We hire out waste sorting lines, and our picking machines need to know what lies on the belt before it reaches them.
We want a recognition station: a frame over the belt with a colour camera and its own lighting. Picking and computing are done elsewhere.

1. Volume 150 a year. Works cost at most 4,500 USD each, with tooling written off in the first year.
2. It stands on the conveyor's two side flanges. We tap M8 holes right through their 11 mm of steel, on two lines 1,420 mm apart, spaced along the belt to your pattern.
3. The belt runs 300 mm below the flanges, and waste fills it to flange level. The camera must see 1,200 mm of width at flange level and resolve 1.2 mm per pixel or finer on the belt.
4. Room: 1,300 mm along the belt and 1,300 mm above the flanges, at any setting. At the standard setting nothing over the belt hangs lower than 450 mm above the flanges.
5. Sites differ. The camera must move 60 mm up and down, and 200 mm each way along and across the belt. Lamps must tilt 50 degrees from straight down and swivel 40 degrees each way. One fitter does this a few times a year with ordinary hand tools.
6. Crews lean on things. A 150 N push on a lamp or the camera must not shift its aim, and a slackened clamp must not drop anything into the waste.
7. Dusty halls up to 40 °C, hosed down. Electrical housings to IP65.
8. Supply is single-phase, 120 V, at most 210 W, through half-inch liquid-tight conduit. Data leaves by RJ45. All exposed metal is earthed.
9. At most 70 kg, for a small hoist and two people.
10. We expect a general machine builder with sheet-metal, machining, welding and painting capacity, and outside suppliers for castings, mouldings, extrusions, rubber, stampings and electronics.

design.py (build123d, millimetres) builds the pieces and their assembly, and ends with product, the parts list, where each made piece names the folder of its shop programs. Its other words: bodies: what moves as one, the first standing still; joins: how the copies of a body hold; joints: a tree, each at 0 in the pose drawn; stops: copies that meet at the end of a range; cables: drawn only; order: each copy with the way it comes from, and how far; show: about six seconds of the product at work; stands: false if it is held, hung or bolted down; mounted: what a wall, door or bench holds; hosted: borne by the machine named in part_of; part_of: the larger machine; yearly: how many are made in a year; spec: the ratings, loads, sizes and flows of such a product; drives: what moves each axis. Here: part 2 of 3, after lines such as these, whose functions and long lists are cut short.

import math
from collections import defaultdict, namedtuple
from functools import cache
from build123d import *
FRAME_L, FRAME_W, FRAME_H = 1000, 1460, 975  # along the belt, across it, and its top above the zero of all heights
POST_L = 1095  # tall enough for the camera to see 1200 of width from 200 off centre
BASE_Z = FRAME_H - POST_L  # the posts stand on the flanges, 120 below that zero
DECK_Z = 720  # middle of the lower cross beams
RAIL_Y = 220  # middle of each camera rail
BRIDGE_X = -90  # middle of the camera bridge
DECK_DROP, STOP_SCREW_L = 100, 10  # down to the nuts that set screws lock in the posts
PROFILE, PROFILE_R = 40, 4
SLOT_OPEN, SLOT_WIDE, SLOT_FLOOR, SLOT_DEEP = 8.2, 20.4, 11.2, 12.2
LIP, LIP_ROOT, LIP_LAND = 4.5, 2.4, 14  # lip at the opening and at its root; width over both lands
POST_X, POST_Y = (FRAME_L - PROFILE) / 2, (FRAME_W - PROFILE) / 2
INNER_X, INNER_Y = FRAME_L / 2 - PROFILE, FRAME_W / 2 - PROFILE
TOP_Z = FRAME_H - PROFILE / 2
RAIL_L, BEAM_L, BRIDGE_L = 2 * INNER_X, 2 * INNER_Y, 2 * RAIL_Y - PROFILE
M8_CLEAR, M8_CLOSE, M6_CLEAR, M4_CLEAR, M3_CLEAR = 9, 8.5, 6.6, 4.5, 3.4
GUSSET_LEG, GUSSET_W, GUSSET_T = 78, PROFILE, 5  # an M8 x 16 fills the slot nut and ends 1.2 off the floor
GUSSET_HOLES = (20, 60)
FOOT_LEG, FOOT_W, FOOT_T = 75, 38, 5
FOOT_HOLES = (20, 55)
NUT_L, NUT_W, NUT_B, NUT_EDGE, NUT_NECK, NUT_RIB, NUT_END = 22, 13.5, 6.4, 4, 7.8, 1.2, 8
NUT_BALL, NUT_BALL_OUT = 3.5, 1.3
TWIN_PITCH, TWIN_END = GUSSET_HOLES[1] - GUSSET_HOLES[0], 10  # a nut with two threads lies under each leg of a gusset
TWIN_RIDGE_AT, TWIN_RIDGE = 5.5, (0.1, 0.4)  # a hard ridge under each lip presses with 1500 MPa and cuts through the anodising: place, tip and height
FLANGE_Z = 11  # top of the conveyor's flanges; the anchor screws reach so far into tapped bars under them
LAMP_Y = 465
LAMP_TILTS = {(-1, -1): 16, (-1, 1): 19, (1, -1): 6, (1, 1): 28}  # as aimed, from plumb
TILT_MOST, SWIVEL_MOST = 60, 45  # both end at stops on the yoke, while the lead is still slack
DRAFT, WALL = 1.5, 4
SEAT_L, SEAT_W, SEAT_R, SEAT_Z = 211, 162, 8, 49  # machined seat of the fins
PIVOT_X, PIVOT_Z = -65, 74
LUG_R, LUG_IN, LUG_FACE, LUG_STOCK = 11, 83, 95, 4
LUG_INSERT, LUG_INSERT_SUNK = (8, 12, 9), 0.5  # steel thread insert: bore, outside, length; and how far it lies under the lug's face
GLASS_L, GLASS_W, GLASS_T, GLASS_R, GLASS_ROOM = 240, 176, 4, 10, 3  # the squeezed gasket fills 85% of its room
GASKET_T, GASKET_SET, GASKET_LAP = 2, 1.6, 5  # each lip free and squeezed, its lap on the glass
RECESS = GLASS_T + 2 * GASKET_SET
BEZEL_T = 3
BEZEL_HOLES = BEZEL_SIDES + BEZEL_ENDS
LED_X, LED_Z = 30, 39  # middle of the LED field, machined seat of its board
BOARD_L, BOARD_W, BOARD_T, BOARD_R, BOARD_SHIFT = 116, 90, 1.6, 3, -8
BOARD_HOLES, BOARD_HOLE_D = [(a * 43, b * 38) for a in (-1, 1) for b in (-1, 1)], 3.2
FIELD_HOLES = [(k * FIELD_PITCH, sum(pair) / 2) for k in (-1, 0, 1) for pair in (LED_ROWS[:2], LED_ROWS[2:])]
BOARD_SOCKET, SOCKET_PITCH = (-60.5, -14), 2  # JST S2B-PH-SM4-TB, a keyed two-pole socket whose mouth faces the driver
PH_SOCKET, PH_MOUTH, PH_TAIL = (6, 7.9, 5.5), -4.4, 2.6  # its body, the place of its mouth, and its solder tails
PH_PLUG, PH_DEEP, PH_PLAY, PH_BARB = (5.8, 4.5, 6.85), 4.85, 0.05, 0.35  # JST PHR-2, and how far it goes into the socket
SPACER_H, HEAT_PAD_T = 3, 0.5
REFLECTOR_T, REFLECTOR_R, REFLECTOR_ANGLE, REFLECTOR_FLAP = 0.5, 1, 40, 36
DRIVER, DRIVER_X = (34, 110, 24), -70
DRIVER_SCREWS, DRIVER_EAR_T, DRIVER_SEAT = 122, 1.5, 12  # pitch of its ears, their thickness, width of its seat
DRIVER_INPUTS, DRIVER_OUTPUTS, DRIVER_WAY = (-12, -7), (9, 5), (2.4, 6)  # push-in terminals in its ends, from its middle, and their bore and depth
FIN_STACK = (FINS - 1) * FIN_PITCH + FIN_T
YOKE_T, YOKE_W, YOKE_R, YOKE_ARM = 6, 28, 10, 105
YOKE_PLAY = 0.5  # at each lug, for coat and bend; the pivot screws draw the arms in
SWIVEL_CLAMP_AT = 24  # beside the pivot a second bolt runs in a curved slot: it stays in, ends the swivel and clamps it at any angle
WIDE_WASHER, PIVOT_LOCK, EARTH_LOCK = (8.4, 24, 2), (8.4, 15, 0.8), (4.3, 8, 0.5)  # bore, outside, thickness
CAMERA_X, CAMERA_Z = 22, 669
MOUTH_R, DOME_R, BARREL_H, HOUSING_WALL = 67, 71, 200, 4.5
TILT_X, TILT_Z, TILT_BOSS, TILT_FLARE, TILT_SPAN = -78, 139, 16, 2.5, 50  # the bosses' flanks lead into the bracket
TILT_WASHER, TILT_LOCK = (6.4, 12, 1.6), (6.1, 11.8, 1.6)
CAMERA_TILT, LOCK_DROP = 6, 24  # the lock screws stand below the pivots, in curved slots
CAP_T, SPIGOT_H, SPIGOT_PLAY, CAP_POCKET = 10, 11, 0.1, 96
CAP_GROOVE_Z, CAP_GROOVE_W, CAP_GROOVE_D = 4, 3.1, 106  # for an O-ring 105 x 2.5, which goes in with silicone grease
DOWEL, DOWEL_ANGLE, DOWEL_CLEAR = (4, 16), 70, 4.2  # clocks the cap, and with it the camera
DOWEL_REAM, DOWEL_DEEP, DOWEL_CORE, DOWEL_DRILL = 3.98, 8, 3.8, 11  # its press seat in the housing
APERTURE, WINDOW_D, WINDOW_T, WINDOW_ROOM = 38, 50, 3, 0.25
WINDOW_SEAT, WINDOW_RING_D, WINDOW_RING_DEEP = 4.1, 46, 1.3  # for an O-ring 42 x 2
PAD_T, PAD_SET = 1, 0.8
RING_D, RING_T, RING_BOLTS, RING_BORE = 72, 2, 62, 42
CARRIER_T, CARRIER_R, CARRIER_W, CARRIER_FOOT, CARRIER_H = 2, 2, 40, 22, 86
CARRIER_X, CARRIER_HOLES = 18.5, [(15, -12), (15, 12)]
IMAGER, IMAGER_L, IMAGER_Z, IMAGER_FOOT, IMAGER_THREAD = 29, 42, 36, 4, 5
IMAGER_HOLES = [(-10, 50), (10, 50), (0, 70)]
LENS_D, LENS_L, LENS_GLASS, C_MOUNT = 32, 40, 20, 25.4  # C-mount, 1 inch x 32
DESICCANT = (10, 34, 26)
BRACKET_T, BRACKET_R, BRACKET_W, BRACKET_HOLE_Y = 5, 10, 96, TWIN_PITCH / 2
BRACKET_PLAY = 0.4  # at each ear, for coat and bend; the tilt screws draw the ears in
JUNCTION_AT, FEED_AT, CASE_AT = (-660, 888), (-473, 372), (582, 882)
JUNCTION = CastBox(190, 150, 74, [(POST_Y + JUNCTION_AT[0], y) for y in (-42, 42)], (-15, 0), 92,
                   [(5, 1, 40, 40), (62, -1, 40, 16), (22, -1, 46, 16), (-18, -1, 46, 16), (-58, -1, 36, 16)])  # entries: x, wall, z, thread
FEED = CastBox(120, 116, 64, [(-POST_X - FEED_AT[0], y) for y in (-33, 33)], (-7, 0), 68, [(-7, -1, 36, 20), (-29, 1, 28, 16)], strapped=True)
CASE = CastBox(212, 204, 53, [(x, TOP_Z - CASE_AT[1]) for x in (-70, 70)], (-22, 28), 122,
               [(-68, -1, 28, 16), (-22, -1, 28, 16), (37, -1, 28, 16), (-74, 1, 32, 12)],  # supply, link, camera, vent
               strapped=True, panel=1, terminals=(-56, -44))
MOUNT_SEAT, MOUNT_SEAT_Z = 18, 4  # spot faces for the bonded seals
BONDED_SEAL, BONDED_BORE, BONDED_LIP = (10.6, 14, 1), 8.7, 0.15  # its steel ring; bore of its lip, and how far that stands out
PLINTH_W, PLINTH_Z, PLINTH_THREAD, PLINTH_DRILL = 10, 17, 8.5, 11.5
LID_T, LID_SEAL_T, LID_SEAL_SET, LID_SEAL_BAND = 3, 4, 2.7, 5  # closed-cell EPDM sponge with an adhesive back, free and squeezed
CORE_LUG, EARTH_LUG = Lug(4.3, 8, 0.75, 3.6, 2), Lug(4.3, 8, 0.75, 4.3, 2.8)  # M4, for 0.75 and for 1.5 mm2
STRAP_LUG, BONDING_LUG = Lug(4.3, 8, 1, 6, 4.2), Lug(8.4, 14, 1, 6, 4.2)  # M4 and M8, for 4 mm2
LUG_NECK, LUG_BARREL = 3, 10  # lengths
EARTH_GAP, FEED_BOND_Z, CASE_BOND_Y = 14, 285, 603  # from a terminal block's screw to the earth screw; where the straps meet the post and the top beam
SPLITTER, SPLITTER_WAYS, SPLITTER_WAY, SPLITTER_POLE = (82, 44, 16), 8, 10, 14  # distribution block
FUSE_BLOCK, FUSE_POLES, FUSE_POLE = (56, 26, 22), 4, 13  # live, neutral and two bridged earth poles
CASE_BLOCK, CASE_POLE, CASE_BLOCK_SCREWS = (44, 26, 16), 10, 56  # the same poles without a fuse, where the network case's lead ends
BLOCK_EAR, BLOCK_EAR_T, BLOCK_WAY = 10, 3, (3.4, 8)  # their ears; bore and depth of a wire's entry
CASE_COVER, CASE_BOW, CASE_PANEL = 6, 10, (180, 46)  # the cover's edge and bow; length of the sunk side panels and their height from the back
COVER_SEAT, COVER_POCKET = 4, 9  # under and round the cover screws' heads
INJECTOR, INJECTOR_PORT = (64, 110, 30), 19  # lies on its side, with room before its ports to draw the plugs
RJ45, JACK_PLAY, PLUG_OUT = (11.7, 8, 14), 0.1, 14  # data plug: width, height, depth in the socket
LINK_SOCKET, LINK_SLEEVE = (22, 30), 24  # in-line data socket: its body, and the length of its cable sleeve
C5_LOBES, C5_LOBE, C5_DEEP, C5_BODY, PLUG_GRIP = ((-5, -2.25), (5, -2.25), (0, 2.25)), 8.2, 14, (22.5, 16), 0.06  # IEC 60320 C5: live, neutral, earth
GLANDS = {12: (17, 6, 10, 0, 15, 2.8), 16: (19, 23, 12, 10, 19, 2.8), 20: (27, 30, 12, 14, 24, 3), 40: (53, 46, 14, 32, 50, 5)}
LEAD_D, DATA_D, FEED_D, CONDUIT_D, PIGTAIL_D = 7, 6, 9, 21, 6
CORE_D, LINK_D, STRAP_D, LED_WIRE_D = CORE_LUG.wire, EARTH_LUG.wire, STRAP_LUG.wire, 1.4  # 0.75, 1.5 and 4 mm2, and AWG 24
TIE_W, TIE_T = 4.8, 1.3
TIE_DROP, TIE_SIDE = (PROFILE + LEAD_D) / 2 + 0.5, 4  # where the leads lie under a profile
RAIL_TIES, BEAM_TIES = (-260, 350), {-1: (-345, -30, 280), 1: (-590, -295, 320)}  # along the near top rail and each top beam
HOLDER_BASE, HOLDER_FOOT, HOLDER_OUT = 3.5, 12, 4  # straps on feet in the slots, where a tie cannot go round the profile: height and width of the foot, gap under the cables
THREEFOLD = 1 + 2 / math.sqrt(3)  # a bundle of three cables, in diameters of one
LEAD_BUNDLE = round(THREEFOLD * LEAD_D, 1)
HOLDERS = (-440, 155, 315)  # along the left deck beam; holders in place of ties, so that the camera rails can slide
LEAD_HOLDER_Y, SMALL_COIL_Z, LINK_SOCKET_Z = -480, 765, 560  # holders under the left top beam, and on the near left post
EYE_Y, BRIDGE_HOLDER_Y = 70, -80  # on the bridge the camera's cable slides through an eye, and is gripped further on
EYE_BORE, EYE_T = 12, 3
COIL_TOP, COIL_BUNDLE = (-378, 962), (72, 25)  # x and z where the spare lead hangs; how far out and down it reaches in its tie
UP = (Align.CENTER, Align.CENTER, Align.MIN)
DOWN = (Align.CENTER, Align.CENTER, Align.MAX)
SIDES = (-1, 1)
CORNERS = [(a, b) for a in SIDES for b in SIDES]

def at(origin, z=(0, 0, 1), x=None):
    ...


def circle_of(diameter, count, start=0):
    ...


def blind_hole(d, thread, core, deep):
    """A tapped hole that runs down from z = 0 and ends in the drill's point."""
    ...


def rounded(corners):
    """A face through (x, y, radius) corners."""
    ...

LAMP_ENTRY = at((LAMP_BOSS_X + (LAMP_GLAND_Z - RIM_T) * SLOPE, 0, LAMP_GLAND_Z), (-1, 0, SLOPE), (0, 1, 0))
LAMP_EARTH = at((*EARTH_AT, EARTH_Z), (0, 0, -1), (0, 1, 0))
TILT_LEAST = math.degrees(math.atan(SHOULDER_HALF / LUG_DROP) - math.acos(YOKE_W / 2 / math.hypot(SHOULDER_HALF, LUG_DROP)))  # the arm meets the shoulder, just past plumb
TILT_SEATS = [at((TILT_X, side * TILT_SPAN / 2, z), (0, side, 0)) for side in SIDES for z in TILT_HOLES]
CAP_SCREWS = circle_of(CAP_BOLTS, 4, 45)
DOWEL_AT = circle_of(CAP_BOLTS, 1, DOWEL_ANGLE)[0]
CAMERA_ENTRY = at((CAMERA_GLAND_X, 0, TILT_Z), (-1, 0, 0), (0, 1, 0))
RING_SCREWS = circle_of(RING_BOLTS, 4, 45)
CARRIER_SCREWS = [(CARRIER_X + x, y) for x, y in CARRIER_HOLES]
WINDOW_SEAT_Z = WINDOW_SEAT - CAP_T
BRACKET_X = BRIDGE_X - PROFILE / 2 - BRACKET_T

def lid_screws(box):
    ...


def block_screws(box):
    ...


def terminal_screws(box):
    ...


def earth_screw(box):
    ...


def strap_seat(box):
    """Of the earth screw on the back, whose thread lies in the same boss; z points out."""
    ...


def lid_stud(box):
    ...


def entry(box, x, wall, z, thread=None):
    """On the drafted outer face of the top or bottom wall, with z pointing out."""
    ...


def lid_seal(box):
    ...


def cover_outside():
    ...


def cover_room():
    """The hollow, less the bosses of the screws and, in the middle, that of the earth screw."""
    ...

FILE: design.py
def make_network_cover():
    outside, room, earth_hole = cover_outside(), cover_room(), blind_hole(4, PLINTH_THREAD, 3.3, PLINTH_DRILL)
    with BuildPart() as cover:
        add(outside)
        add(room, mode=Mode.SUBTRACT)
        with Locations(*[(x, y, COVER_SEAT) for x, y in lid_screws(CASE)]):
            Cylinder(COVER_POCKET / 2, CASE_BOW, align=UP, mode=Mode.SUBTRACT)
            Cylinder(M4_CLEAR / 2, COVER_SEAT, align=DOWN, mode=Mode.SUBTRACT)
        with Locations(at((0, 0, 0), (0, 0, -1))):
            add(earth_hole, mode=Mode.SUBTRACT)
    return cover.part


def make_network_gasket():
    return lid_seal(CASE)


# ================================================================ bought parts
def screw(d, length, head, height, socket):
    """A button or pan head screw."""
    rim, flat = (0.15 if socket else 0.4) * height, 0.2 * head if socket else 0.29 * head
    tip = [(0, -length), (0.4 * d, -length), (d / 2, 0.1 * d - length)]
    with BuildPart() as part:
        with BuildSketch(Plane.XZ):
            with BuildLine():
                Polyline((flat, height), (0, height), *tip, (d / 2, 0), (head / 2, 0), (head / 2, rim))
                RadiusArc((head / 2, rim), (flat, height), -0.55 * head)
            make_face()
        revolve(axis=Axis.Z)
        with BuildSketch(Plane.XY.offset(height)):
            if socket:
                RegularPolygon(socket / 2, 6, major_radius=False)
            else:
                Rectangle(0.9 * d, 0.2 * d)
                Rectangle(0.2 * d, 0.9 * d)
        extrude(amount=-0.6 * height, mode=Mode.SUBTRACT)
    return part.part


def make_frame_screw():
    return screw(8, 16, 14, 4.4, 5)


def make_pivot_screw():
    return screw(8, 20, 14, 4.4, 5)


def hexagon(spanner, height):
    """A nut's blank or a bolt's head, with its corners turned off."""
    with BuildPart() as part:
        Cylinder(spanner / math.sqrt(3), height, align=UP)
        chamfer(part.edges().filter_by(GeomType.CIRCLE), 0.06 * spanner)
        with BuildSketch():
            RegularPolygon(spanner / 2, 6, major_radius=False)
        extrude(amount=height, mode=Mode.INTERSECT)
    return part.part


def flange_bolt():
    head = hexagon(13, 8.1)
    with BuildPart() as part:  # DIN 6921, M8 x 16; the serration under its flange is left out
        with BuildSketch(Plane.XZ):
            Polygon((0, -16), (3.1, -16), (4, -14.75), (4, 0), (9, 0), (9, 1.2), (6.5, 2.3), (0, 2.3), align=None)
        revolve(axis=Axis.Z)
        add(head)
    return part.part


def make_swivel_bolt():
    return flange_bolt()


def make_dowel():
    with BuildPart() as pin:
        Cylinder(DOWEL[0] / 2, DOWEL[1], align=UP)
        chamfer(pin.edges().filter_by(GeomType.CIRCLE), 0.4)
    return pin.part


def make_earth_nut():
    blank = hexagon(7, 3.2)
    with BuildPart() as nut:
        add(blank)
        Cylinder(2, 3.2, align=UP, mode=Mode.SUBTRACT)
    return nut.part


def make_earth_stud():
    with BuildPart() as stud:  # self-clinching; its flush head and its teeth, which sink into the lid, are left out
        Cylinder(2, 10, align=UP)
        chamfer(stud.edges().sort_by(Axis.Z)[-1], 0.45)
    return stud.part


def make_tilt_screw():
    return screw(6, 16, 10.5, 3.3, 4)


def make_cover_screw():
    return screw(4, 12, 7.6, 2.2, 2.5)


def make_cap_screw():
    return screw(4, 18, 7.6, 2.2, 2.5)


def make_block_screw():
    return screw(4, 10, 8, 3.1, 0)


def make_earth_screw():
    return screw(4, 8, 8, 3.1, 0)


def make_board_screw():
    return screw(3, 10, 5.6, 2.4, 0)


def make_camera_screw():
    return screw(3, 6, 5.6, 2.4, 0)


def make_driver_screw():
    return screw(3, 6, 5.6, 2.4, 0)


def make_field_screw():
    return screw(3, 8, 5.6, 2.4, 0)


def make_bonding_screw():
    return screw(8, 12, 14, 4.4, 5)


def make_anchor_screw():
    return screw(8, FOOT_T + FLANGE_Z, 14, 4.4, 5)


def make_stop_screw():
    with BuildPart() as part:
        Cylinder(4, STOP_SCREW_L, align=DOWN)
        chamfer(part.edges().sort_by(Axis.Z)[0], 0.6)
        with BuildSketch():
            RegularPolygon(2, 6, major_radius=False)
        extrude(amount=-0.39 * STOP_SCREW_L, mode=Mode.SUBTRACT)
    return part.part


def ring(bore, outside, t):
    with BuildPart() as part:
        with BuildSketch():
            Circle(outside / 2)
            Circle(bore / 2, mode=Mode.SUBTRACT)
        extrude(amount=t)
    return part.part


def make_wide_washer():
    return ring(*WIDE_WASHER)


def make_thread_insert():
    return ring(*LUG_INSERT)


def make_tilt_washer():
    return ring(*TILT_WASHER)


def lock_washer(bore, outside, t):
    """A split spring washer, pressed flat."""
    with BuildPart() as washer:
        add(ring(bore, outside, t))
        Box(outside, t / 2, t, align=(Align.MIN, Align.CENTER, Align.MIN), mode=Mode.SUBTRACT)
    return washer.part


def toothed_washer(bore, outside, t):
    """Pressed flat."""
    with BuildPart() as washer:
        add(ring(bore, outside, t))
        with PolarLocations(outside / 2, 12):
            Box((outside - bore) / 2, outside / 14, t, align=UP, mode=Mode.SUBTRACT)
    return washer.part


def make_pivot_lock_washer():
    return toothed_washer(*PIVOT_LOCK)


def make_bonding_washer():
    return toothed_washer(*PIVOT_LOCK)


def make_earth_lock_washer():
    return toothed_washer(*EARTH_LOCK)


def make_bonded_seal():
    return ring(*BONDED_SEAL)


def make_bonded_seal_lip():
    inner, outer, t = BONDED_BORE / 2, BONDED_SEAL[0] / 2, BONDED_SEAL[2]
    with BuildPart() as lip:
        with BuildSketch(Plane.XZ):
            Polygon((inner, 0.3 * t), (inner + 0.25, -BONDED_LIP), (inner + 0.5, -BONDED_LIP), (outer, 0),
                    (outer, t), (inner + 0.5, t + BONDED_LIP), (inner + 0.25, t + BONDED_LIP), (inner, 0.7 * t), align=None)
        revolve(axis=Axis.Z)
    return lip.part


def make_tilt_lock_washer():
    return lock_washer(*TILT_LOCK)


def make_spacer():
    return ring(3.2, 6, SPACER_H)


def o_ring(bore, cord):
    with BuildPart() as part:
        Torus((bore + cord) / 2, cord / 2)
    return part.part


def make_cap_seal():
    return o_ring(105, 2.5)


def make_window_seal():
    return o_ring(42, 2)


def slot_nut(end, length, threads, ball, shoulder):
    low = NUT_W / 2 - (NUT_B - NUT_EDGE)
    half = [(low, -NUT_B), (NUT_W / 2, -NUT_EDGE), *shoulder, (NUT_NECK / 2, NUT_RIB)]
    with BuildPart() as nut:
        with BuildSketch(Plane.YZ.offset(-end)):
            Polygon(*half, *[(-y, z) for y, z in reversed(half)], align=None)
        extrude(amount=length)
        with Locations((ball, 0, NUT_BALL / 2 - NUT_B - NUT_BALL_OUT)):
            Sphere(NUT_BALL / 2)  # the sprung ball, which presses on the slot's floor
        with Locations(*[(x, 0) for x in threads]):
            Cylinder(4, 4 * NUT_B, mode=Mode.SUBTRACT)
    return nut.part


def make_slot_nut():
    return slot_nut(NUT_END, NUT_L, [0], NUT_L - NUT_END - NUT_BALL / 2 - 0.6, [(NUT_W / 2, 0), (NUT_NECK / 2, 0)])


def make_twin_nut():
    tip, high = TWIN_RIDGE
    ridge = [(TWIN_RIDGE_AT + out, z) for out, z in ((tip / 2 + high, -high), (tip / 2, 0), (-tip / 2, 0), (-tip / 2 - high, -high))]
    return slot_nut(TWIN_END, TWIN_PITCH + 2 * TWIN_END, [0, TWIN_PITCH], TWIN_PITCH / 2, [(NUT_W / 2, -high), *ridge, (NUT_NECK / 2, -high)])


def gland(d):
    """The hexagon lies on z = 0, and the thread points down."""
    # one solid with its sealing ring and its cable grip
    spanner, height, thread, bore = GLANDS[d][:4]
    with BuildPart() as part:
        with BuildSketch(Plane.XZ):
            add(rounded([(0, -thread, 0), (d / 2 - 0.7, -thread, 0), (d / 2, 0.7 - thread, 0), (d / 2, 0, 0), (0.48 * spanner, 0, 0), (0.48 * spanner, height, 0.15 * spanner), (0, height, 0)]))
        revolve(axis=Axis.Z)
        for start, end in ((0, 0.22), (0.28, 0.64)):
            with BuildSketch(Plane.XY.offset(start * height)):
                RegularPolygon(spanner / 2, 6, major_radius=False)
            extrude(amount=(end - start) * height)
        Cylinder(bore / 2, 4 * height, mode=Mode.SUBTRACT)
    return part.part


def lock_nut(d):
    spanner, height = GLANDS[d][4:]
    with BuildPart() as nut:
        with BuildSketch():
            RegularPolygon(spanner / 2, 6, major_radius=False)
            Circle(d / 2, mode=Mode.SUBTRACT)
        extrude(amount=-height)
    return nut.part


def make_gland():
    return gland(16)


def make_large_gland():
    return gland(40)


def make_conduit_fitting():
    return gland(20)


def make_gland_nut():
    return lock_nut(16)


def make_conduit_nut():
    return lock_nut(20)


def make_large_gland_nut():
    return lock_nut(40)


def make_vent_plug():
    spanner, height, thread = GLANDS[12][:3]
    head = hexagon(spanner, height)
    with BuildPart() as plug:  # one solid with its membrane and its sealing ring
        Cylinder(6, thread, align=DOWN)
        chamfer(plug.edges().sort_by(Axis.Z)[0], 0.7)
        add(head)
    return plug.part


def make_vent_nut():
    return lock_nut(12)


def make_data_socket():
    jack = rj45(JACK_PLAY)
    with BuildPart() as socket:  # RJ45 to IEC 60603-7, with the latch's keyway and catch
        Cylinder(LINK_SOCKET[0] / 2, LINK_SOCKET[1], align=UP)
        chamfer(socket.edges().filter_by(GeomType.CIRCLE), 1)
        Cylinder(LEAD_BUNDLE / 2, LINK_SLEEVE, align=DOWN)
        chamfer(socket.edges().sort_by(Axis.Z)[0], 1)
        Cylinder(DATA_D / 2, LINK_SLEEVE, align=DOWN, mode=Mode.SUBTRACT)
        with Locations((0, 0, LINK_SOCKET[1])):
            add(jack, mode=Mode.SUBTRACT)
    return socket.part


def make_glass():
    with BuildPart() as glass:
        with BuildSketch():
            RectangleRounded(GLASS_L, GLASS_W, GLASS_R)
        extrude(amount=GLASS_T)
    return glass.part


def make_window():
    with BuildPart() as window:
        Cylinder(WINDOW_D / 2, WINDOW_T, align=UP)
    return window.part


DRIVER_WAYS = [at((x, side * DRIVER[1] / 2, DRIVER[2] / 2), (0, side, 0)) for side, places in zip(SIDES, (DRIVER_INPUTS, DRIVER_OUTPUTS)) for x in places]  # live, neutral, plus, minus


def make_led_driver():
    with BuildPart() as driver:
        Box(*DRIVER, align=UP)
        fillet(driver.edges().filter_by(Axis.Y), 2)
        with BuildSketch():
            SlotCenterToCenter(DRIVER_SCREWS, BLOCK_EAR, rotation=90)
            with GridLocations(0, DRIVER_SCREWS, 1, 2):
                Circle(M3_CLEAR / 2, mode=Mode.SUBTRACT)
        extrude(amount=DRIVER_EAR_T)
        with Locations(*DRIVER_WAYS):
            Cylinder(DRIVER_WAY[0] / 2, DRIVER_WAY[1], align=DOWN, mode=Mode.SUBTRACT)
    return driver.part


def ph_nose(play):
    """The part of a PH plug that goes down into its socket, with its key and two barbs; with play, the socket's hollow."""
    half, top = PH_PLUG[0] / 2 + play, PH_PLUG[1] / 2 + play
    flank = [(half, 0), (half, play - 1), (half + PH_BARB, play - 1), (half + PH_BARB, -1.5 - play), (half, -2.5 - play), (half, -PH_DEEP)]
    with BuildPart() as nose:
        with BuildSketch(Plane.XZ):
            Polygon(*flank, *[(-x, z) for x, z in reversed(flank)], align=None)
        extrude(amount=top, both=True)
        with Locations((0, top, 0)):
            Box(1 + 2 * play, 1, PH_DEEP, align=DOWN)
    return nose.part


PH_PORT = at((PH_MOUTH, 0, PH_SOCKET[2] / 2), (-1, 0, 0), (0, -1, 0))
PH_WAYS = [Pos(side * SOCKET_PITCH / 2, 0, PH_PLUG[2] - PH_DEEP) for side in SIDES[::-1]]  # plus, minus


def make_board_socket():
    hollow = ph_nose(PH_PLAY)
    with BuildPart() as socket:
        with Locations((PH_MOUTH, 0, 0)):
            Box(*PH_SOCKET, align=(Align.MIN, Align.CENTER, Align.MIN))
        with Locations(*[(PH_MOUTH + PH_SOCKET[0], side * SOCKET_PITCH / 2, 0) for side in SIDES]):
            Box(PH_TAIL, 0.5, 0.5, align=(Align.MIN, Align.CENTER, Align.MIN))
        with Locations(PH_PORT):
            add(hollow, mode=Mode.SUBTRACT)
    return socket.part


def make_board_plug():
    nose = ph_nose(0)
    with BuildPart() as plug:
        add(nose)
        Box(*PH_PLUG[:2], PH_PLUG[2] - PH_DEEP, align=UP)
        with Locations(*PH_WAYS):
            Cylinder(LED_WIRE_D / 2, PH_PLUG[2] / 2, align=DOWN, mode=Mode.SUBTRACT)
    return plug.part


def lug_mouth(lug):
    return at((lug.outside / 2 + LUG_NECK + LUG_BARREL, 0, lug.barrel / 2), (1, 0, 0))


def ring_lug(lug):
    """Its barrel points along X."""
    with BuildPart() as terminal:
        with BuildSketch():
            Circle(lug.outside / 2)
            Rectangle(lug.outside / 2 + LUG_NECK + 1, 0.65 * lug.barrel, align=(Align.MIN, Align.CENTER))
            Circle(lug.bore / 2, mode=Mode.SUBTRACT)
        extrude(amount=lug.t)
        with Locations(lug_mouth(lug)):
            Cylinder(lug.barrel / 2, LUG_BARREL, align=DOWN)
            Cylinder(lug.wire / 2, LUG_BARREL / 2, align=DOWN, mode=Mode.SUBTRACT)
    return terminal.part


def make_core_lug():
    return ring_lug(CORE_LUG)


def make_earth_ring():
    return ring_lug(EARTH_LUG)


def make_strap_lug():
    return ring_lug(STRAP_LUG)


def make_bonding_lug():
    return ring_lug(BONDING_LUG)


def rj45(play):
    """The part of an RJ45 plug (11.7 x 8) that goes down into its socket, with the latch; with play, the socket's hollow."""
    width, height, deep = RJ45
    with BuildPart() as part:
        Box(width + 2 * play, height + 2 * play, deep, align=DOWN)
        with BuildSketch(Plane.YZ):
            root, back = height / 2, height / 2 + 2 + play
            Polygon((root, 0), (root, play - deep + 2), (back, 4 - deep), (back + 0.6, -6), (back + 0.6, play - 3), (back, play - 3), (back, 0), align=None)
        extrude(amount=3 + play, both=True)
    return part.part


def make_data_plug():
    nose = rj45(0)
    with BuildPart() as plug:
        add(nose)
        with BuildSketch():  # the boot
            RectangleRounded(RJ45[0] + 1, RJ45[1] + 2, 2)
        extrude(amount=PLUG_OUT, taper=3)
    return plug.part


def cloverleaf(lobe):
    """The three lobes of an IEC 60320 C5 connector, from z = 0 down."""
    with BuildPart() as part:
        with BuildSketch():
            with Locations(*C5_LOBES):
                Circle(lobe / 2)
        extrude(amount=-C5_DEEP)
    return part.part


def make_mains_plug():
    nose = cloverleaf(C5_LOBE)
    with BuildPart() as plug:
        add(nose)
        with BuildSketch():
            RectangleRounded(*C5_BODY, 3)
        extrude(amount=PLUG_OUT, taper=3)
    return plug.part


def make_imager():
    """The camera: its C-mount at z = 0, its mounting foot toward +X, its RJ45 socket on top."""
    jack = rj45(JACK_PLAY)
    with BuildPart() as imager:
        Box(IMAGER, IMAGER, IMAGER_L, align=UP)
        fillet(imager.edges().filter_by(Axis.Z), 2)
        with Locations((IMAGER / 2 + IMAGER_FOOT / 2, 0, 8)):
            Box(IMAGER_FOOT, IMAGER - 2, IMAGER_L - 10, align=UP)
        Cylinder(C_MOUNT / 2, 6, align=UP, mode=Mode.SUBTRACT)
        with Locations(*[at((CARRIER_X, y, z - IMAGER_Z), (1, 0, 0)) for y, z in IMAGER_HOLES]):
            Cylinder(1.5, IMAGER_THREAD, align=DOWN, mode=Mode.SUBTRACT)
        with Locations((0, 0, IMAGER_L)):
            add(jack, mode=Mode.SUBTRACT)
    return imager.part


def make_lens():
    with BuildPart() as lens:
        Cylinder(LENS_D / 2 - 1, LENS_L, align=DOWN)
        with Locations((0, 0, -8), (0, 0, -22)):  # iris and focus rings
            Cylinder(LENS_D / 2, 9, align=DOWN)
        Cylinder(C_MOUNT / 2, 4, align=UP)
        with Locations((0, 0, -LENS_L)):
            Cone(LENS_D / 2 - 3, LENS_GLASS / 2, 2, align=UP, mode=Mode.SUBTRACT)
            Cylinder(LENS_GLASS / 2 - 1, 2 * LENS_L, align=UP, mode=Mode.SUBTRACT)
        Cylinder(LENS_GLASS / 2, LENS_L - 3, align=DOWN, mode=Mode.SUBTRACT)
    return lens.part


def make_lens_glass():
    with BuildPart() as glass:  # the lens's elements as one
        Cylinder(LENS_GLASS / 2, LENS_L - 3, align=DOWN)
    return glass.part


def make_desiccant():
    with BuildPart() as pack:
        Box(*DESICCANT, align=(Align.MIN, Align.CENTER, Align.MIN))
        fillet(pack.edges().filter_by(Axis.X), 3)
    return pack.part


def terminal_block(size, screws, ways):
    with BuildPart() as block:
        Box(*size, align=UP)
        chamfer(block.faces().sort_by(Axis.Z)[-1].edges(), 1)
        with BuildSketch():
            SlotCenterToCenter(screws, BLOCK_EAR)
            with Locations((-screws / 2, 0), (screws / 2, 0)):
                Circle(M4_CLEAR / 2, mode=Mode.SUBTRACT)
        extrude(amount=BLOCK_EAR_T)
        with Locations(*[(x, y, size[2]) for x, y in ways]):
            Cylinder(BLOCK_WAY[0] / 2, BLOCK_WAY[1], align=DOWN, mode=Mode.SUBTRACT)
    return block.part


def splitter_way(way, pole):
    return (((SPLITTER_WAYS - 1) / 2 - way) * SPLITTER_WAY, (pole - 1) * SPLITTER_POLE)


def fuse_way(side, pole):
    return ((pole - (FUSE_POLES - 1) / 2) * FUSE_POLE, side * (FUSE_BLOCK[1] / 2 - 4))


def case_way(side, pole):
    return ((pole - (FUSE_POLES - 1) / 2) * CASE_POLE, side * (CASE_BLOCK[1] / 2 - 4))


def make_terminal_block():
    return terminal_block(CASE_BLOCK, CASE_BLOCK_SCREWS, [case_way(side, pole) for side in SIDES for pole in range(FUSE_POLES)])


def make_distribution_block():
    return terminal_block(SPLITTER, JUNCTION.screws, [splitter_way(way, pole) for way in range(SPLITTER_WAYS) for pole in range(3)])


def make_fuse_block():
    block = terminal_block(FUSE_BLOCK, FEED.screws, [fuse_way(side, pole) for side in SIDES for pole in range(FUSE_POLES)])
    with BuildPart() as part:
        add(block)
        with Locations((*fuse_way(0, 0), FUSE_BLOCK[2])):  # the fuse's drawer, in the live pole
            Box(9, 11, 8, align=UP)
    return part.part


INJECTOR_PORTS = [at((k * INJECTOR_PORT, -INJECTOR[1] / 2, INJECTOR[2] / 2), (0, -1, 0), (1, 0, 0)) for k in (-1, 0, 1)]  # mains, data in, data and power out


def make_injector():
    jack, inlet = rj45(JACK_PLAY), cloverleaf(C5_LOBE - PLUG_GRIP)
    with BuildPart() as injector:
        Box(*INJECTOR, align=UP)
        fillet(injector.edges().filter_by(Axis.Y), 3)
        with BuildSketch():
            SlotCenterToCenter(CASE.screws, BLOCK_EAR + 2, rotation=90)
            with GridLocations(0, CASE.screws, 1, 2):
                Circle(M4_CLEAR / 2, mode=Mode.SUBTRACT)
        extrude(amount=BLOCK_EAR_T)
        with Locations(INJECTOR_PORTS[0]):  # IEC 60320 C6 inlet
            add(inlet, mode=Mode.SUBTRACT)
        with Locations(*INJECTOR_PORTS[1:]):
            add(jack, mode=Mode.SUBTRACT)
    return injector.part


def cable_tie(bundle, head):
    """Drawn round a profile and the bundle that lies against it, whose corners run counter-clockwise from the profile's top."""
    face = PROFILE / 2
    inside = rounded([(x, y, PROFILE_R) for x, y in ((face, face), *bundle)])
    with BuildPart() as tie:
        with BuildSketch():
            offset(inside, TIE_T)
            add(inside, mode=Mode.SUBTRACT)
            with Locations((head[0], head[1] - TIE_T / 2)):
                Rectangle(8, 5, align=(Align.CENTER, Align.MAX))  # the ratchet head
        extrude(amount=TIE_W / 2, both=True)
    return tie.part


def make_cable_tie():
    face, low, side = PROFILE / 2, -TIE_DROP - LEAD_D / 2 - 0.3, TIE_SIDE + LEAD_D / 2 + 1
    return cable_tie([(-face, face), (-face, 1.5 - face), (-side, low), (side, low), (face, 1.5 - face)], (0, low))


def make_coil_tie():
    face, (out, low) = PROFILE / 2, COIL_BUNDLE
    return cable_tie([(face - out, face), (-out, -face / 3), (-face - 14, -low), (-face, -low), (face, -face)], (-face - 7, -low))


def holder_foot():
    """Round; it clips into a slot whose face lies on z = 0."""
    with BuildPart() as foot:
        with BuildSketch(Plane.XZ):
            neck, head = (SLOT_OPEN - 0.2) / 2, HOLDER_FOOT / 2
            Polygon((0, HOLDER_BASE), (0, -LIP - 2.5), (head, -LIP - 2.5), (head, -LIP), (neck, -LIP), (neck, 0), (head + 2, 0), (head, HOLDER_BASE), align=None)
        revolve(axis=Axis.Z)
    return foot.part


def holder(bore):
    """A strap along X on its foot, drawn tight round what it holds."""
    foot = holder_foot()
    with BuildPart() as part:
        add(foot)
        with BuildSketch(Plane.YZ):
            with Locations((0, HOLDER_OUT + bore / 2)):
                Circle(bore / 2 + TIE_T)
                Circle(bore / 2, mode=Mode.SUBTRACT)
            with Locations((0, HOLDER_OUT + bore + TIE_T / 2)):
                Rectangle(5, 4, align=(Align.CENTER, Align.MIN))  # the ratchet head, with its release tab
        extrude(amount=TIE_W / 2, both=True)
    return part.part


def make_cable_holder():
    return holder(DATA_D)


def make_bundle_holder():
    return holder(LEAD_BUNDLE)


def make_cable_eye():
    """A smooth ring along X on its foot, through which a cable slides."""
    foot = holder_foot()
    with BuildPart() as eye:
        add(foot)
        with Locations(at((0, 0, HOLDER_OUT + EYE_BORE / 2), (1, 0, 0), (0, 1, 0))):
            Torus((EYE_BORE + EYE_T) / 2, EYE_T / 2)
    return eye.part


# ================================================================ where each copy goes, and in which order
PLACES, BODIES, NUTS, JOINS, JOINTS, STOPS = defaultdict(list), defaultdict(list, frame=[]), defaultdict(list), [], [], []
X, Y, Z = Vector(1, 0, 0), Vector(0, 1, 0), Vector(0, 0, 1)
FLIP, SITE = Rot(180, 0, 0), Pos(0, 0, FLANGE_Z - BASE_Z)
WHERE = {}
LUGS = {"Core lug": CORE_LUG, "Earth ring": EARTH_LUG, "Strap lug": STRAP_LUG}


def latest(piece):
    return f"{piece}-{len(PLACES[piece])}"


def put(piece, place, body="frame"):
    PLACES[piece].append(place)
    name = latest(piece)
    BODIES[body].append(name)
    WHERE[name] = place
    return name


def point(place, *xyz):
    return (place * Pos(*xyz)).position


def way(place, *xyz):
    return point(place, *xyz) - place.position


def step(names, source=None, travel=40):
    """One step of assembly; without a direction the copy comes along its own z."""
    names = [names] if isinstance(names, str) else list(names)
    return {"put": names, "from": way(WHERE[names[0]], 0, 0, 1) if source is None else source, "travel": travel}


def group(name, steps, source, travel):
    return [{"group": name, "steps": steps}, {"put": ["@" + name], "from": source, "travel": travel}]


def slot(member, face, normal, along, body="frame"):
    """A slot nut in that profile, whose longer end points along; gives its place."""
    NUTS[member].append(put("Slot nut", at(face - normal * LIP, normal, along), body))
    return WHERE[NUTS[member][-1]]


def bolt(member, face, normal, along, grip, body="frame", screw="Frame screw"):
    """An M8 screw into a slot nut of that profile."""
    slot(member, face, normal, along, body)
    return put(screw, at(face + normal * grip, normal, along), body)


def sealed_bolt(member, place, along, travel):
    """Through the back of a box, which lies at place, with a bonded seal under the head; gives the steps."""
    seal = [put(part, place * Pos(0, 0, MOUNT_SEAT_Z)) for part in ("Bonded seal", "Bonded seal lip")]
    return [step(seal, travel=travel), step(bolt(member, place.position, way(place, 0, 0, 1), along, MOUNT_SEAT_Z + BONDED_SEAL[2]), travel=travel + 20)]


def earthed(seat, fastener, travel, body="frame", piece="Earth ring"):
    """A toothed washer that bites into the seat, the lug, and its screw or nut; gives the steps."""
    stack = (("Earth lock washer", 0), (piece, EARTH_LOCK[2]), (fastener, EARTH_LOCK[2] + LUGS[piece].t))
    return [step(put(part, seat * Pos(0, 0, z), body), travel=travel) for part, z in stack]


def bonded(member, seat):
    """An earth strap's end on a profile: a toothed washer that bites through the anodising, the lug, and its screw; gives the steps."""
    stack = [put("Bonding washer", seat), put("Bonding lug", seat * Pos(0, 0, PIVOT_LOCK[2])),
             bolt(member, seat.position, way(seat, 0, 0, 1), way(seat, 1, 0, 0), PIVOT_LOCK[2] + BONDING_LUG.t, screw="Bonding screw")]
    return [step(part) for part in stack]


def clipped(piece, member, place, body="frame"):
    """A cable holder in a slot of that profile; gives its place."""
    NUTS[member].append(put(piece, place, body))
    JOINS.append([latest(piece), member, "clamp"])  # a sprung foot under the slot's lips
    return place


def gusset(corner, first, first_way, second, second_way, body="frame"):
    """A gusset with one leg on each of two profiles; gives its steps."""
    name = put("Gusset", at(corner, first_way.cross(second_way), first_way), body)
    steps = [step(name, first_way + second_way, 40)]
    for member, along, normal in ((first, first_way, second_way), (second, second_way, first_way)):
        NUTS[member].append(put("Twin nut", at(corner + along * GUSSET_HOLES[0] - normal * LIP, normal, along), body))
        steps.append(step([put("Frame screw", at(corner + along * h + normal * GUSSET_T, normal, along), body) for h in GUSSET_HOLES], travel=GUSSET_LEG + 10))
    return steps


def loaded(member, source, travel=60, more=()):
    """A profile, with its nuts slid in from one end."""
    length = {"Post": POST_L, "Rail": RAIL_L, "Cross beam": BEAM_L, "Bridge": BRIDGE_L}[member.rpartition("-")[0]]
    return group(member + " with nuts", [{"put": [member]}, step(NUTS[member], way(WHERE[member], 0, 0, 1), length), *more], source, travel)


def glands(piece, nut, place, wall, body="frame"):
    """A gland through a wall, with its lock nut behind."""
    return [step(put(piece, place, body), travel=20), step(put(nut, place * Pos(0, 0, -wall), body), way(place, 0, 0, -1), 12)]


# frame
posts = {(a, b): put("Post", Pos(a * POST_X, b * POST_Y, BASE_Z)) for a, b in CORNERS}
base_rails = {b: put("Rail", at((-INNER_X, b * POST_Y, BASE_Z + PROFILE / 2), X, Y)) for b in SIDES}
top_rails = {b: put("Rail", at((-INNER_X, b * POST_Y, TOP_Z), X, Y)) for b in SIDES}
top_beams = {a: put("Cross beam", at((a * POST_X, -INNER_Y, TOP_Z), Y, X)) for a in SIDES}
deck_beams = {a: put("Cross beam", at((a * POST_X, -INNER_Y, DECK_Z), Y, X), "deck") for a in SIDES}
camera_rails = {b: put("Rail", at((-INNER_X, b * RAIL_Y, DECK_Z), X, Y), "rails") for b in SIDES}
bridge = put("Bridge", at((BRIDGE_X, -BRIDGE_L / 2, DECK_Z), Y, X), "bridge")

side_steps, cross_steps, rail_steps, bridge_steps, foot_steps = defaultdict(list), [], [], [], []
set_screws, feet, anchors, named = defaultdict(list), [], [], {}

for a, b in CORNERS:
    post = posts[a, b]
    side_steps[b] += gusset(Vector(a * INNER_X, b * POST_Y, BASE_Z + PROFILE), base_rails[b], -a * X, post, Z)
    side_steps[b] += gusset(Vector(a * INNER_X, b * POST_Y, FRAME_H - PROFILE), top_rails[b], -a * X, post, -Z)
    cross_steps += gusset(Vector(a * POST_X, b * INNER_Y, FRAME_H - PROFILE), top_beams[a], -b * Y, post, -Z)
    named["top gusset"] = latest("Gusset")
    cross_steps += gusset(Vector(a * POST_X, b * INNER_Y, DECK_Z - PROFILE / 2), deck_beams[a], -b * Y, post, -Z, "deck")
    named["deck nut"] = NUTS[post][-1]
    rail_steps += gusset(Vector(a * INNER_X, b * (RAIL_Y + PROFILE / 2), DECK_Z), camera_rails[b], -a * X, deck_beams[a], b * Y, "rails")
    named["rail nut", b] = NUTS[deck_beams[a]][-1]
    catch = Vector(a * POST_X, b * (INNER_Y + LIP), DECK_Z - PROFILE / 2 - GUSSET_HOLES[1] - TWIN_END - DECK_DROP - NUT_END)
    named["catch"] = put("Slot nut", at(catch, -b * Y, -Z))
    NUTS[post].append(named["catch"])
    set_screws[post].append(step(put("Stop screw", WHERE[named["catch"]] * Pos(0, 0, STOP_SCREW_L + LIP - SLOT_DEEP))))  # onto the slot's floor
    heel = Vector(a * FRAME_L / 2, b * POST_Y, BASE_Z)
    feet.append(put("Foot", at(heel, (a * X).cross(Z), a * X)))
    foot_steps += [step(feet[-1], a * X), step([bolt(post, heel + Z * h, a * X, Z, FOOT_T) for h in FOOT_HOLES])]
    anchors += [put("Anchor screw", Pos(heel + a * X * h + Z * FOOT_T)) for h in FOOT_HOLES]
for b in SIDES:
    bridge_steps += gusset(Vector(BRIDGE_X - PROFILE / 2, b * BRIDGE_L / 2, DECK_Z), bridge, -b * Y, camera_rails[b], -X, "bridge")
    named["bridge gusset"], named["bridge nut"] = latest("Gusset"), NUTS[camera_rails[b]][-1]

DECK_LIFT = FRAME_H - PROFILE - GUSSET_LEG - (DECK_Z + PROFILE / 2)
RAIL_TRAVEL = INNER_Y - (RAIL_Y + PROFILE / 2 + GUSSET_HOLES[1] + TWIN_END)
BRIDGE_TRAVEL = (-INNER_X - (BRIDGE_X - PROFILE / 2 - GUSSET_LEG),
                 INNER_X - CAMERA_X - MOUTH_R - (DOME_R - MOUTH_R) * (DECK_Z + PROFILE / 2 - CAMERA_Z) / BARREL_H)

# floodlights
DRIVER_PLACE, BOARD_PLACE = Pos(DRIVER_X, 0, LED_Z) * FLIP, Pos(LED_X, 0, LED_Z - HEAT_PAD_T) * FLIP
SOCKET_PLACE = BOARD_PLACE * Pos(*BOARD_SOCKET, BOARD_T)
lamps, lamp_steps, lamp_names = {}, [], {}
for (a, b), tilt in LAMP_TILTS.items():
    name = f"{'near' if b < 0 else 'far'} {'left' if a < 0 else 'right'}"
    body, lamp_names[a, b] = name + " lamp", name
    root = Vector(a * INNER_X, b * LAMP_Y, TOP_Z)
    pivot, sin, cos = root - a * X * YOKE_ARM, math.sin(math.radians(tilt)), math.cos(math.radians(tilt))
    lamp = lamps[a, b] = at(pivot, (a * sin, 0, cos), (-a * cos, 0, sin)) * Pos(-PIVOT_X, 0, -PIVOT_Z)
    out = way(lamp, 0, 0, -1)
    board, driver = lamp * BOARD_PLACE, lamp * DRIVER_PLACE
    shell = put("Lamp body", lamp, body)
    fins = put("Fin stack", lamp * at((0, FIN_STACK / 2, SEAT_Z), -Y, X), body)
    JOINS.append([fins, shell, "glue"])  # heat-conducting adhesive
    inserts = [put("Thread insert", lamp * at((PIVOT_X, side * (LUG_FACE - LUG_INSERT_SUNK - LUG_INSERT[2]), PIVOT_Z), (0, side, 0)), body) for side in SIDES]
    JOINS += [[insert, shell, "press"] for insert in inserts]  # they jam in their threads
    build = [{"put": [shell]}, *[step(insert) for insert in inserts], step(fins, -out, 50), step(put("Gland", lamp * LAMP_ENTRY, body)), step(put("LED driver", driver, body), out, 50),
             step([put("Driver screw", driver * Pos(0, side * DRIVER_SCREWS / 2, DRIVER_EAR_T), body) for side in SIDES], out, 50),
             *earthed(lamp * LAMP_EARTH, "Earth screw", 50, body, "Core lug"),
             step(put("Thermal pad", board * Pos(0, 0, -HEAT_PAD_T), body), out, 45),
             *group(name + " board", [{"put": [put("LED board", board, body)]}, step(put("Board socket", lamp * SOCKET_PLACE, body), travel=10)], out, 45),
             step([put("Field screw", board * Pos(x, y, BOARD_T), body) for x, y in FIELD_HOLES], out, 50),
             step(put("Board plug", lamp * SOCKET_PLACE * PH_PORT, body), travel=PH_PLUG[2]),
             step([put("Spacer", board * Pos(x, y, BOARD_T), body) for x, y in BOARD_HOLES], out),
             step(put("Reflector", board * Pos(0, 0, BOARD_T + SPACER_H), body), out),
             step([put("Board screw", board * Pos(x, y, BOARD_T + SPACER_H + REFLECTOR_T), body) for x, y in BOARD_HOLES], out, 50),
             *group(name + " pane", [{"put": [put("Glass", lamp * Pos(0, 0, GASKET_SET), body)]}, step(put("Lamp gasket", lamp * Pos(0, 0, RECESS / 2), body), out)], out, 40),
             step(put("Bezel", lamp * Pos(0, 0, -BEZEL_T), body), out),
             step(put("Earth lock washer", lamp * Pos(*BEZEL_HOLES[0], -BEZEL_T) * FLIP, body), out),  # bites through the bezel's paint
             step([put("Cover screw", lamp * Pos(x, y, -BEZEL_T - (EARTH_LOCK[2] if k == 0 else 0)) * FLIP, body) for k, (x, y) in enumerate(BEZEL_HOLES)], out)]
    JOINS += [[latest("Board socket"), latest("LED board"), "solder"], [latest("Board plug"), latest("Board socket"), "snap"]]
    yoke = put("Yoke", at(root, -a * X, -a * Y), name + " yoke")
    middle, clamp = [bolt(top_beams[a], root - a * Y * r, -a * X, along * Y, YOKE_T, screw="Swivel bolt") for r, along in ((0, a), (SWIVEL_CLAMP_AT, -a))]  # a spanner reaches both from above
    lamp_steps += [step(yoke), step([middle, clamp], travel=120), *group(body, build, -a * X, 140)]
    for side in SIDES:
        seat = at(pivot + side * Y * (LUG_FACE + YOKE_PLAY + YOKE_T), side * Y)
        lamp_steps += [step(put("Wide washer", seat, body)), step(put("Pivot lock washer", seat * Pos(0, 0, WIDE_WASHER[2]), body)),
                       step(put("Pivot screw", seat * Pos(0, 0, WIDE_WASHER[2] + PIVOT_LOCK[2]), body))]
    JOINTS += [{"name": name + " swivel", "type": "hinge", "on": "frame", "moves": name + " yoke", "at": root, "axis": -a * X, "range": [-SWIVEL_MOST, SWIVEL_MOST],
                "holds_by": [clamp, yoke]},
               {"name": name + " tilt", "type": "hinge", "on": name + " yoke", "moves": body, "at": pivot, "axis": a * Y, "range": [TILT_LEAST - tilt, TILT_MOST - tilt], "holds_by": [latest("Wide washer"), yoke]}]
    STOPS += [*[{"joint": name + " swivel", "at": side * SWIVEL_MOST, "between": [yoke, clamp]} for side in SIDES],
              *[{"joint": name + " tilt", "at": end - tilt, "between": [shell, yoke]} for end in (TILT_LEAST, TILT_MOST)]]

# camera
camera = Pos(CAMERA_X, 0, CAMERA_Z)
carrier_place = camera * Pos(CARRIER_X, 0, 0)
bracket = put("Camera bracket", at((BRACKET_X, 0, DECK_Z), X, Y), "bridge")
housing, cap, carrier = put("Camera housing", camera, "camera"), put("Camera cap", camera, "camera"), put("Carrier", carrier_place, "camera")
desiccant = put("Desiccant", carrier_place * Pos(CARRIER_T, 0, 14), "camera")
JOINS.append([desiccant, carrier, "glue"])  # self-adhesive
window_z = WINDOW_SEAT_Z - 0.3
head = [{"put": [cap]}, step(put("Window seal", camera * Pos(0, 0, (window_z + WINDOW_SEAT_Z + WINDOW_RING_DEEP) / 2), "camera"), -Z),
        step(put("Window", camera * Pos(0, 0, window_z - WINDOW_T), "camera"), -Z),
        step(put("Window pad", camera * Pos(0, 0, -CAP_T + (PAD_SET - PAD_T) / 2), "camera"), -Z),
        step(put("Window ring", camera * Pos(0, 0, -CAP_T - RING_T), "camera"), -Z),
        step([put("Camera screw", camera * Pos(x, y, -CAP_T - RING_T) * FLIP, "camera") for x, y in RING_SCREWS]),
        step(put("Cap seal", camera * Pos(0, 0, CAP_GROOVE_Z + CAP_GROOVE_W / 2), "camera")), step(carrier),
        step([put("Camera screw", camera * Pos(x, y, CARRIER_T), "camera") for x, y in CARRIER_SCREWS], travel=100),
        *group("imager with lens", [{"put": [put("Imager", camera * Pos(0, 0, IMAGER_Z), "camera")]},
                                    step([put(part, camera * Pos(0, 0, IMAGER_Z), "camera") for part in ("Lens", "Lens glass")], -Z)], Z, 100),
        step([put("Camera screw", carrier_place * at((CARRIER_T, y, z), X), "camera") for y, z in IMAGER_HOLES]), step(desiccant, X, 50),
        step(put("Data plug", camera * Pos(0, 0, IMAGER_Z + IMAGER_L), "camera")),
        *group("housing with dowel", [{"put": [housing]}, step(put("Dowel", camera * Pos(*DOWEL_AT, DOWEL_DEEP - DOWEL[1]), "camera"), -Z, 20)], Z, 100),
        step([put("Earth lock washer", camera * Pos(x, y, -CAP_T) * FLIP, "camera") for x, y in CAP_SCREWS]),
        step([put("Cap screw", camera * Pos(x, y, -CAP_T - EARTH_LOCK[2]) * FLIP, "camera") for x, y in CAP_SCREWS]),
        step(put("Gland", camera * CAMERA_ENTRY, "camera"))]
JOINS += [[latest("Data plug"), latest("Imager"), "snap"], [latest("Dowel"), housing, "press"]]
NUTS[bridge].append(put("Twin nut", at((BRIDGE_X - PROFILE / 2 + LIP, -BRACKET_HOLE_Y, DECK_Z), -X, Y), "bridge"))  # its ridges earth the bracket
camera_steps = [step(bracket, Z, 60), step([put("Frame screw", at((BRACKET_X, b * BRACKET_HOLE_Y, DECK_Z), -X, b * Y), "bridge") for b in SIDES]),
                *group("camera", head, X, 80)]
for boss in TILT_SEATS:
    seat = camera * boss * Pos(0, 0, BRACKET_PLAY + BRACKET_T)
    camera_steps += [step(put("Tilt washer", seat, "camera")), step(put("Tilt lock washer", seat * Pos(0, 0, TILT_WASHER[2]), "camera")),
                     step(put("Tilt screw", seat * Pos(0, 0, TILT_WASHER[2] + TILT_LOCK[2]), "camera"))]

JOINTS[:0] = [
    {"name": "deck height", "type": "slide", "on": "frame", "moves": "deck", "at": [0, 0, DECK_Z], "axis": Z, "range": [-DECK_DROP, DECK_LIFT], "holds_by": [named["deck nut"], posts[1, 1]]},
    {"name": "camera across", "type": "slide", "on": "deck", "moves": "rails", "at": [0, 0, DECK_Z], "axis": Y, "range": [-RAIL_TRAVEL, RAIL_TRAVEL], "holds_by": [named["rail nut", 1], deck_beams[1]]},
    {"name": "camera along", "type": "slide", "on": "rails", "moves": "bridge", "at": [BRIDGE_X, 0, DECK_Z], "axis": X, "range": BRIDGE_TRAVEL, "holds_by": [named["bridge nut"], camera_rails[1]]},
    {"name": "camera tilt", "type": "hinge", "on": "bridge", "moves": "camera", "at": point(camera, TILT_X, 0, TILT_Z), "axis": Y, "range": [-CAMERA_TILT, CAMERA_TILT], "holds_by": [latest("Tilt washer"), bracket]}]
STOPS += [{"joint": "deck height", "at": -DECK_DROP, "between": [named["deck nut"], named["catch"]]},
          {"joint": "deck height", "at": DECK_LIFT, "between": [deck_beams[1], named["top gusset"]]},
          *[{"joint": "camera across", "at": b * RAIL_TRAVEL, "between": [named["rail nut", b], posts[1, b]]} for b in SIDES],
          {"joint": "camera along", "at": BRIDGE_TRAVEL[0], "between": [named["bridge gusset"], deck_beams[-1]]},
          {"joint": "camera along", "at": BRIDGE_TRAVEL[1], "between": [housing, deck_beams[1]]},
          *[{"joint": "camera tilt", "at": side * CAMERA_TILT, "between": [latest("Tilt screw"), bracket]} for side in SIDES]]

# boxes
junction, case = [at((-FRAME_L / 2, y, z), -X, -Y) for y, z in (JUNCTION_AT, CASE_AT)]
feed = at((FEED_AT[0], -FRAME_W / 2, FEED_AT[1]), -Y, X)
FITTINGS = {12: ("Vent plug", "Vent nut"), 16: ("Gland", "Gland nut"), 20: ("Conduit fitting", "Conduit nut"), 40: ("Large gland", "Large gland nut")}
# each earth strap: its seat on the back of a box, and that on a profile
straps = {"Feed": (feed * strap_seat(FEED) * Rot(0, 0, 90), at((-INNER_X, -POST_Y, FEED_BOND_Z), X, Z)),
          "Network": (case * strap_seat(CASE) * Rot(0, 0, 180), at((-POST_X, CASE_BOND_Y, FRAME_H - PROFILE), -Z, -Y))}
box_steps, earths = [], {}


def screwed_in(box, place, kind, shell):
    """The screws of the units on a box's bosses, its earth screws and its gasket; gives the steps."""
    gasket = put(kind + " gasket", place * Pos(0, 0, box.depth))
    JOINS.append([gasket, shell, "glue"])  # its adhesive back is stuck on the faced rim while the box lies on the bench
    return [step([put("Block screw", place * Pos(x, y, PLINTH_Z + BLOCK_EAR_T)) for x, y in block_screws(box) + terminal_screws(box)], travel=box.depth),
            *earthed(earths[kind][0], "Earth screw", box.depth), *(earthed(straps[kind][0], "Earth screw", 15, piece="Strap lug") if box.strapped else []), step(gasket)]


def hung(box, place, kind, build, member, along):
    """Onto its profile, with its strap; gives the steps."""
    return [*group(kind.lower() + " box", build, way(place, 0, 0, 1), 60),
            *[part for mount in box.mounts for part in sealed_bolt(member, place * Pos(*mount), along, box.depth)],
            *(bonded(member, straps[kind][1]) if box.strapped else [])]


for kind, box, place, block in (("Junction", JUNCTION, junction, "Distribution block"), ("Feed", FEED, feed, "Fuse block")):
    out, lid_z = way(place, 0, 0, 1), box.depth + LID_SEAL_SET
    stud = place * Location((*lid_stud(box), lid_z + LID_T), 180) * FLIP
    earths[kind] = (place * Location((*earth_screw(box), PLINTH_Z), 90), stud * Pos(0, 0, LID_T))
    build = [{"put": [put(kind + " box", place)]}]
    for hole in box.entries:
        build += glands(*FITTINGS[hole[3]], place * entry(box, *hole), WALL)
    build += [step(put(block, place * Pos(*box.block, PLINTH_Z)), travel=box.depth), *screwed_in(box, place, kind, latest(kind + " box"))]
    lid = [{"put": [put(kind + " lid", place * Pos(0, 0, lid_z))]}, step(put("Earth stud", stud), out, 15), *earthed(earths[kind][1], "Earth nut", 15)]
    JOINS.append([latest("Earth stud"), latest(kind + " lid"), "press"])  # clinched from outside, where its head lies flush
    box_steps += [*hung(box, place, kind, build, posts[-1, -1], Z), *group(kind.lower() + " lid", lid, out, 40),
                  step([put("Cover screw", place * Pos(x, y, lid_z + LID_T)) for x, y in lid_screws(box)])]
injector, cover = case * Location((*CASE.block, PLINTH_Z), 90), case * Pos(0, 0, CASE.depth + LID_SEAL_SET)
earths["Network"] = (case * Location((*earth_screw(CASE), PLINTH_Z), -90), cover * at((0, 0, 0), -Z, -Y))
build = [{"put": [put("Network case", case)]}]
for hole in CASE.entries:
    build += glands(*FITTINGS[hole[3]], case * entry(CASE, *hole), WALL)
build += [step([put("Injector", injector), put("Terminal block", case * Pos(*CASE.terminals, PLINTH_Z))], travel=CASE.depth), *screwed_in(CASE, case, "Network", latest("Network case"))]
for plug, port, grip in zip(("Mains plug", "Data plug", "Data plug"), INJECTOR_PORTS, ("press", "snap", "snap")):
    build.append(step(put(plug, injector * port), travel=20))
    JOINS.append([latest(plug), latest("Injector"), grip])
box_steps += [*hung(CASE, case, "Network", build, top_beams[-1], Y),
              *group("network cover", [{"put": [put("Network cover", cover)]}, *earthed(earths["Network"][1], "Earth screw", 15)], -X, 40),
              step([put("Cover screw", cover * Pos(x, y, COVER_SEAT)) for x, y in lid_screws(CASE)])]

# ties and holders
ties = [(put("Cable tie", at((x, -POST_Y, TOP_Z), X, Y)), top_rails[-1]) for x in RAIL_TIES]
ties += [(put("Cable tie", at((a * POST_X, y, TOP_Z), -Y, X)), top_beams[a]) for a in SIDES for y in BEAM_TIES[a]]
ties.append((put("Coil tie", at((COIL_TOP[0] + 2, -POST_Y, TOP_Z), X, Y)), top_rails[-1]))
JOINS += [[tie, member, "tie"] for tie, member in ties]
holders = [clipped("Cable holder", deck_beams[-1], at((-FRAME_L / 2, y, DECK_Z), -X, Y), "deck") for y in HOLDERS]
lead_holder = clipped("Bundle holder", top_beams[-1], at((-POST_X, LEAD_HOLDER_Y, FRAME_H - PROFILE), -Z, Y))
coil_holder = clipped("Bundle holder", posts[-1, -1], at((-FRAME_L / 2, -POST_Y, SMALL_COIL_Z), -X, Y))
bridge_eye, bridge_holder = [clipped(piece, bridge, at((BRIDGE_X - PROFILE / 2, y, DECK_Z), -X, -Y), "bridge") for piece, y in (("Cable eye", EYE_Y), ("Cable holder", BRIDGE_HOLDER_Y))]
socket_holder = clipped("Bundle holder", posts[-1, -1], at((-FRAME_L / 2, -POST_Y, LINK_SOCKET_Z), -X, -Z))
link_socket = socket_holder * at((LINK_SLEEVE / 2, 0, HOLDER_OUT + LEAD_BUNDLE / 2), X, Y)  # faces down, on the aisle's side of the belt
box_steps.append(step(put("Data socket", link_socket)))
JOINS.append([latest("Data socket"), latest("Bundle holder"), "clamp"])


def side_frame(b):
    left, right = [loaded(posts[a, b], a * X, more=set_screws[posts[a, b]]) for a in SIDES]
    return [*left, *loaded(base_rails[b], X), *loaded(top_rails[b], X), *right, *side_steps[b]]


deck_build = [*loaded(bridge, Z), *loaded(camera_rails[-1], -Y), *loaded(camera_rails[1], Y), *bridge_steps, *loaded(deck_beams[-1], -X), *loaded(deck_beams[1], X), *rail_steps]
# Each housing is wired before it is closed, and the RJ45 plugs are crimped on after their cable has passed the glands; the order leaves cables out
ORDER = [*side_frame(-1), *group("deck", deck_build, Y, 60), *[part for beam in top_beams.values() for part in loaded(beam, Y)],
         *group("far side", side_frame(1), Y, 60), *cross_steps, *foot_steps, *camera_steps, *lamp_steps, *box_steps, {"put": [tie for tie, _ in ties], "in_place": "tied"}, step(anchors, travel=100)]


# ================================================================ cables
def cable(d, finish, *runs):
    """Runs of stations (body, point, direction); a station without a direction follows its neighbours, and a wide turn gets one in the middle of its arc."""
    stations, laid = [station for run in runs for station in run], []
    for k, (body, spot, heading) in enumerate(stations):
        heading = ((spot - stations[k - 1][1]).normalized() + (stations[k + 1][1] - spot).normalized() if heading is None else heading).normalized()
        if laid and laid[-1][0] == body and (turn := heading.get_angle(laid[-1][2])) > 60:
            _, last, before = laid[-1]
            reach = (spot - last).length / math.cos(math.radians(turn / 4)) ** 2
            laid.append((body, (last + spot) / 2 + (before - heading) * reach / 8, ((spot - last) * 6 - (before + heading) * reach).normalized()))
        laid.append((body, spot, heading))
    return {"d": d, "finish": finish, "through": [[body, [round(v, 2) for v in spot + SITE.position], [round(v, 3) for v in heading]] for body, spot, heading in laid]}


def via(*spots, body="frame", place=Location()):
    """Stations from (x, y, z), or from (x, y, z, direction), in the coordinates of place."""
    return [(body, point(place, *s[:3]), way(place, s[3]) if len(s) > 3 else None) for s in spots]


def leaves(place, d=16, body="frame", x=0):
    """Out of a box through the gland at place."""
    return via((x, 0, -GLANDS[d][2] - 3, Z), (x, 0, GLANDS[d][1], Z), body=body, place=place)


def backward(run):
    return [(on, spot, -heading) for on, spot, heading in reversed(run)]


def enters(place, d=16, body="frame"):
    return backward(leaves(place, d, body))


def lug_end(seat, lug=EARTH_LUG, washer=EARTH_LOCK, body="frame"):
    """Out of the barrel of the lug that is screwed to seat."""
    return via((0, 0, -LUG_BARREL / 2, Z), (0, 0, 0, Z), body=body, place=seat * Pos(0, 0, washer[2]) * lug_mouth(lug))


def hank(wide, high, y, shift=0):
    """A turn of the coil, from its top down its right side and up its left; it moves 8 toward the frame."""
    turns = [math.radians(a) for a in range(45, 360, 45)]
    return via(*[(COIL_TOP[0] + shift + wide / 2 * math.sin(t), y + 8 * t / math.tau, COIL_TOP[1] - high / 2 * (1 - math.cos(t))) for t in turns])


def in_bundle(d):
    """Where three cables lie in a holder, across it and out from it: two on its foot, and one on top."""
    return [Vector(0, y, HOLDER_OUT + THREEFOLD * d / 2 + z) for y, z in circle_of((THREEFOLD - 1) * d, 3, 210)]


def strand(place, k):
    """A mains lead through a holder, as one of three."""
    return via((*in_bundle(LEAD_D)[k], X), place=place)


def held(place, sense=1, body="deck"):
    return via((0, 0, HOLDER_OUT + DATA_D / 2, sense * X), body=body, place=place)


def small_turn(wide, high, lean, angles):
    """Of the coil that hangs from its holder under the junction box, across the belt; it leans out over the riser."""
    top = point(coil_holder, 0, 0, HOLDER_OUT + LEAD_BUNDLE / 2)
    return via(*[tuple(top + Vector(-lean * math.sin(t / 2), wide / 2 * math.sin(t), high / 2 * (math.cos(t) - 1))) for t in map(math.radians, angles)])
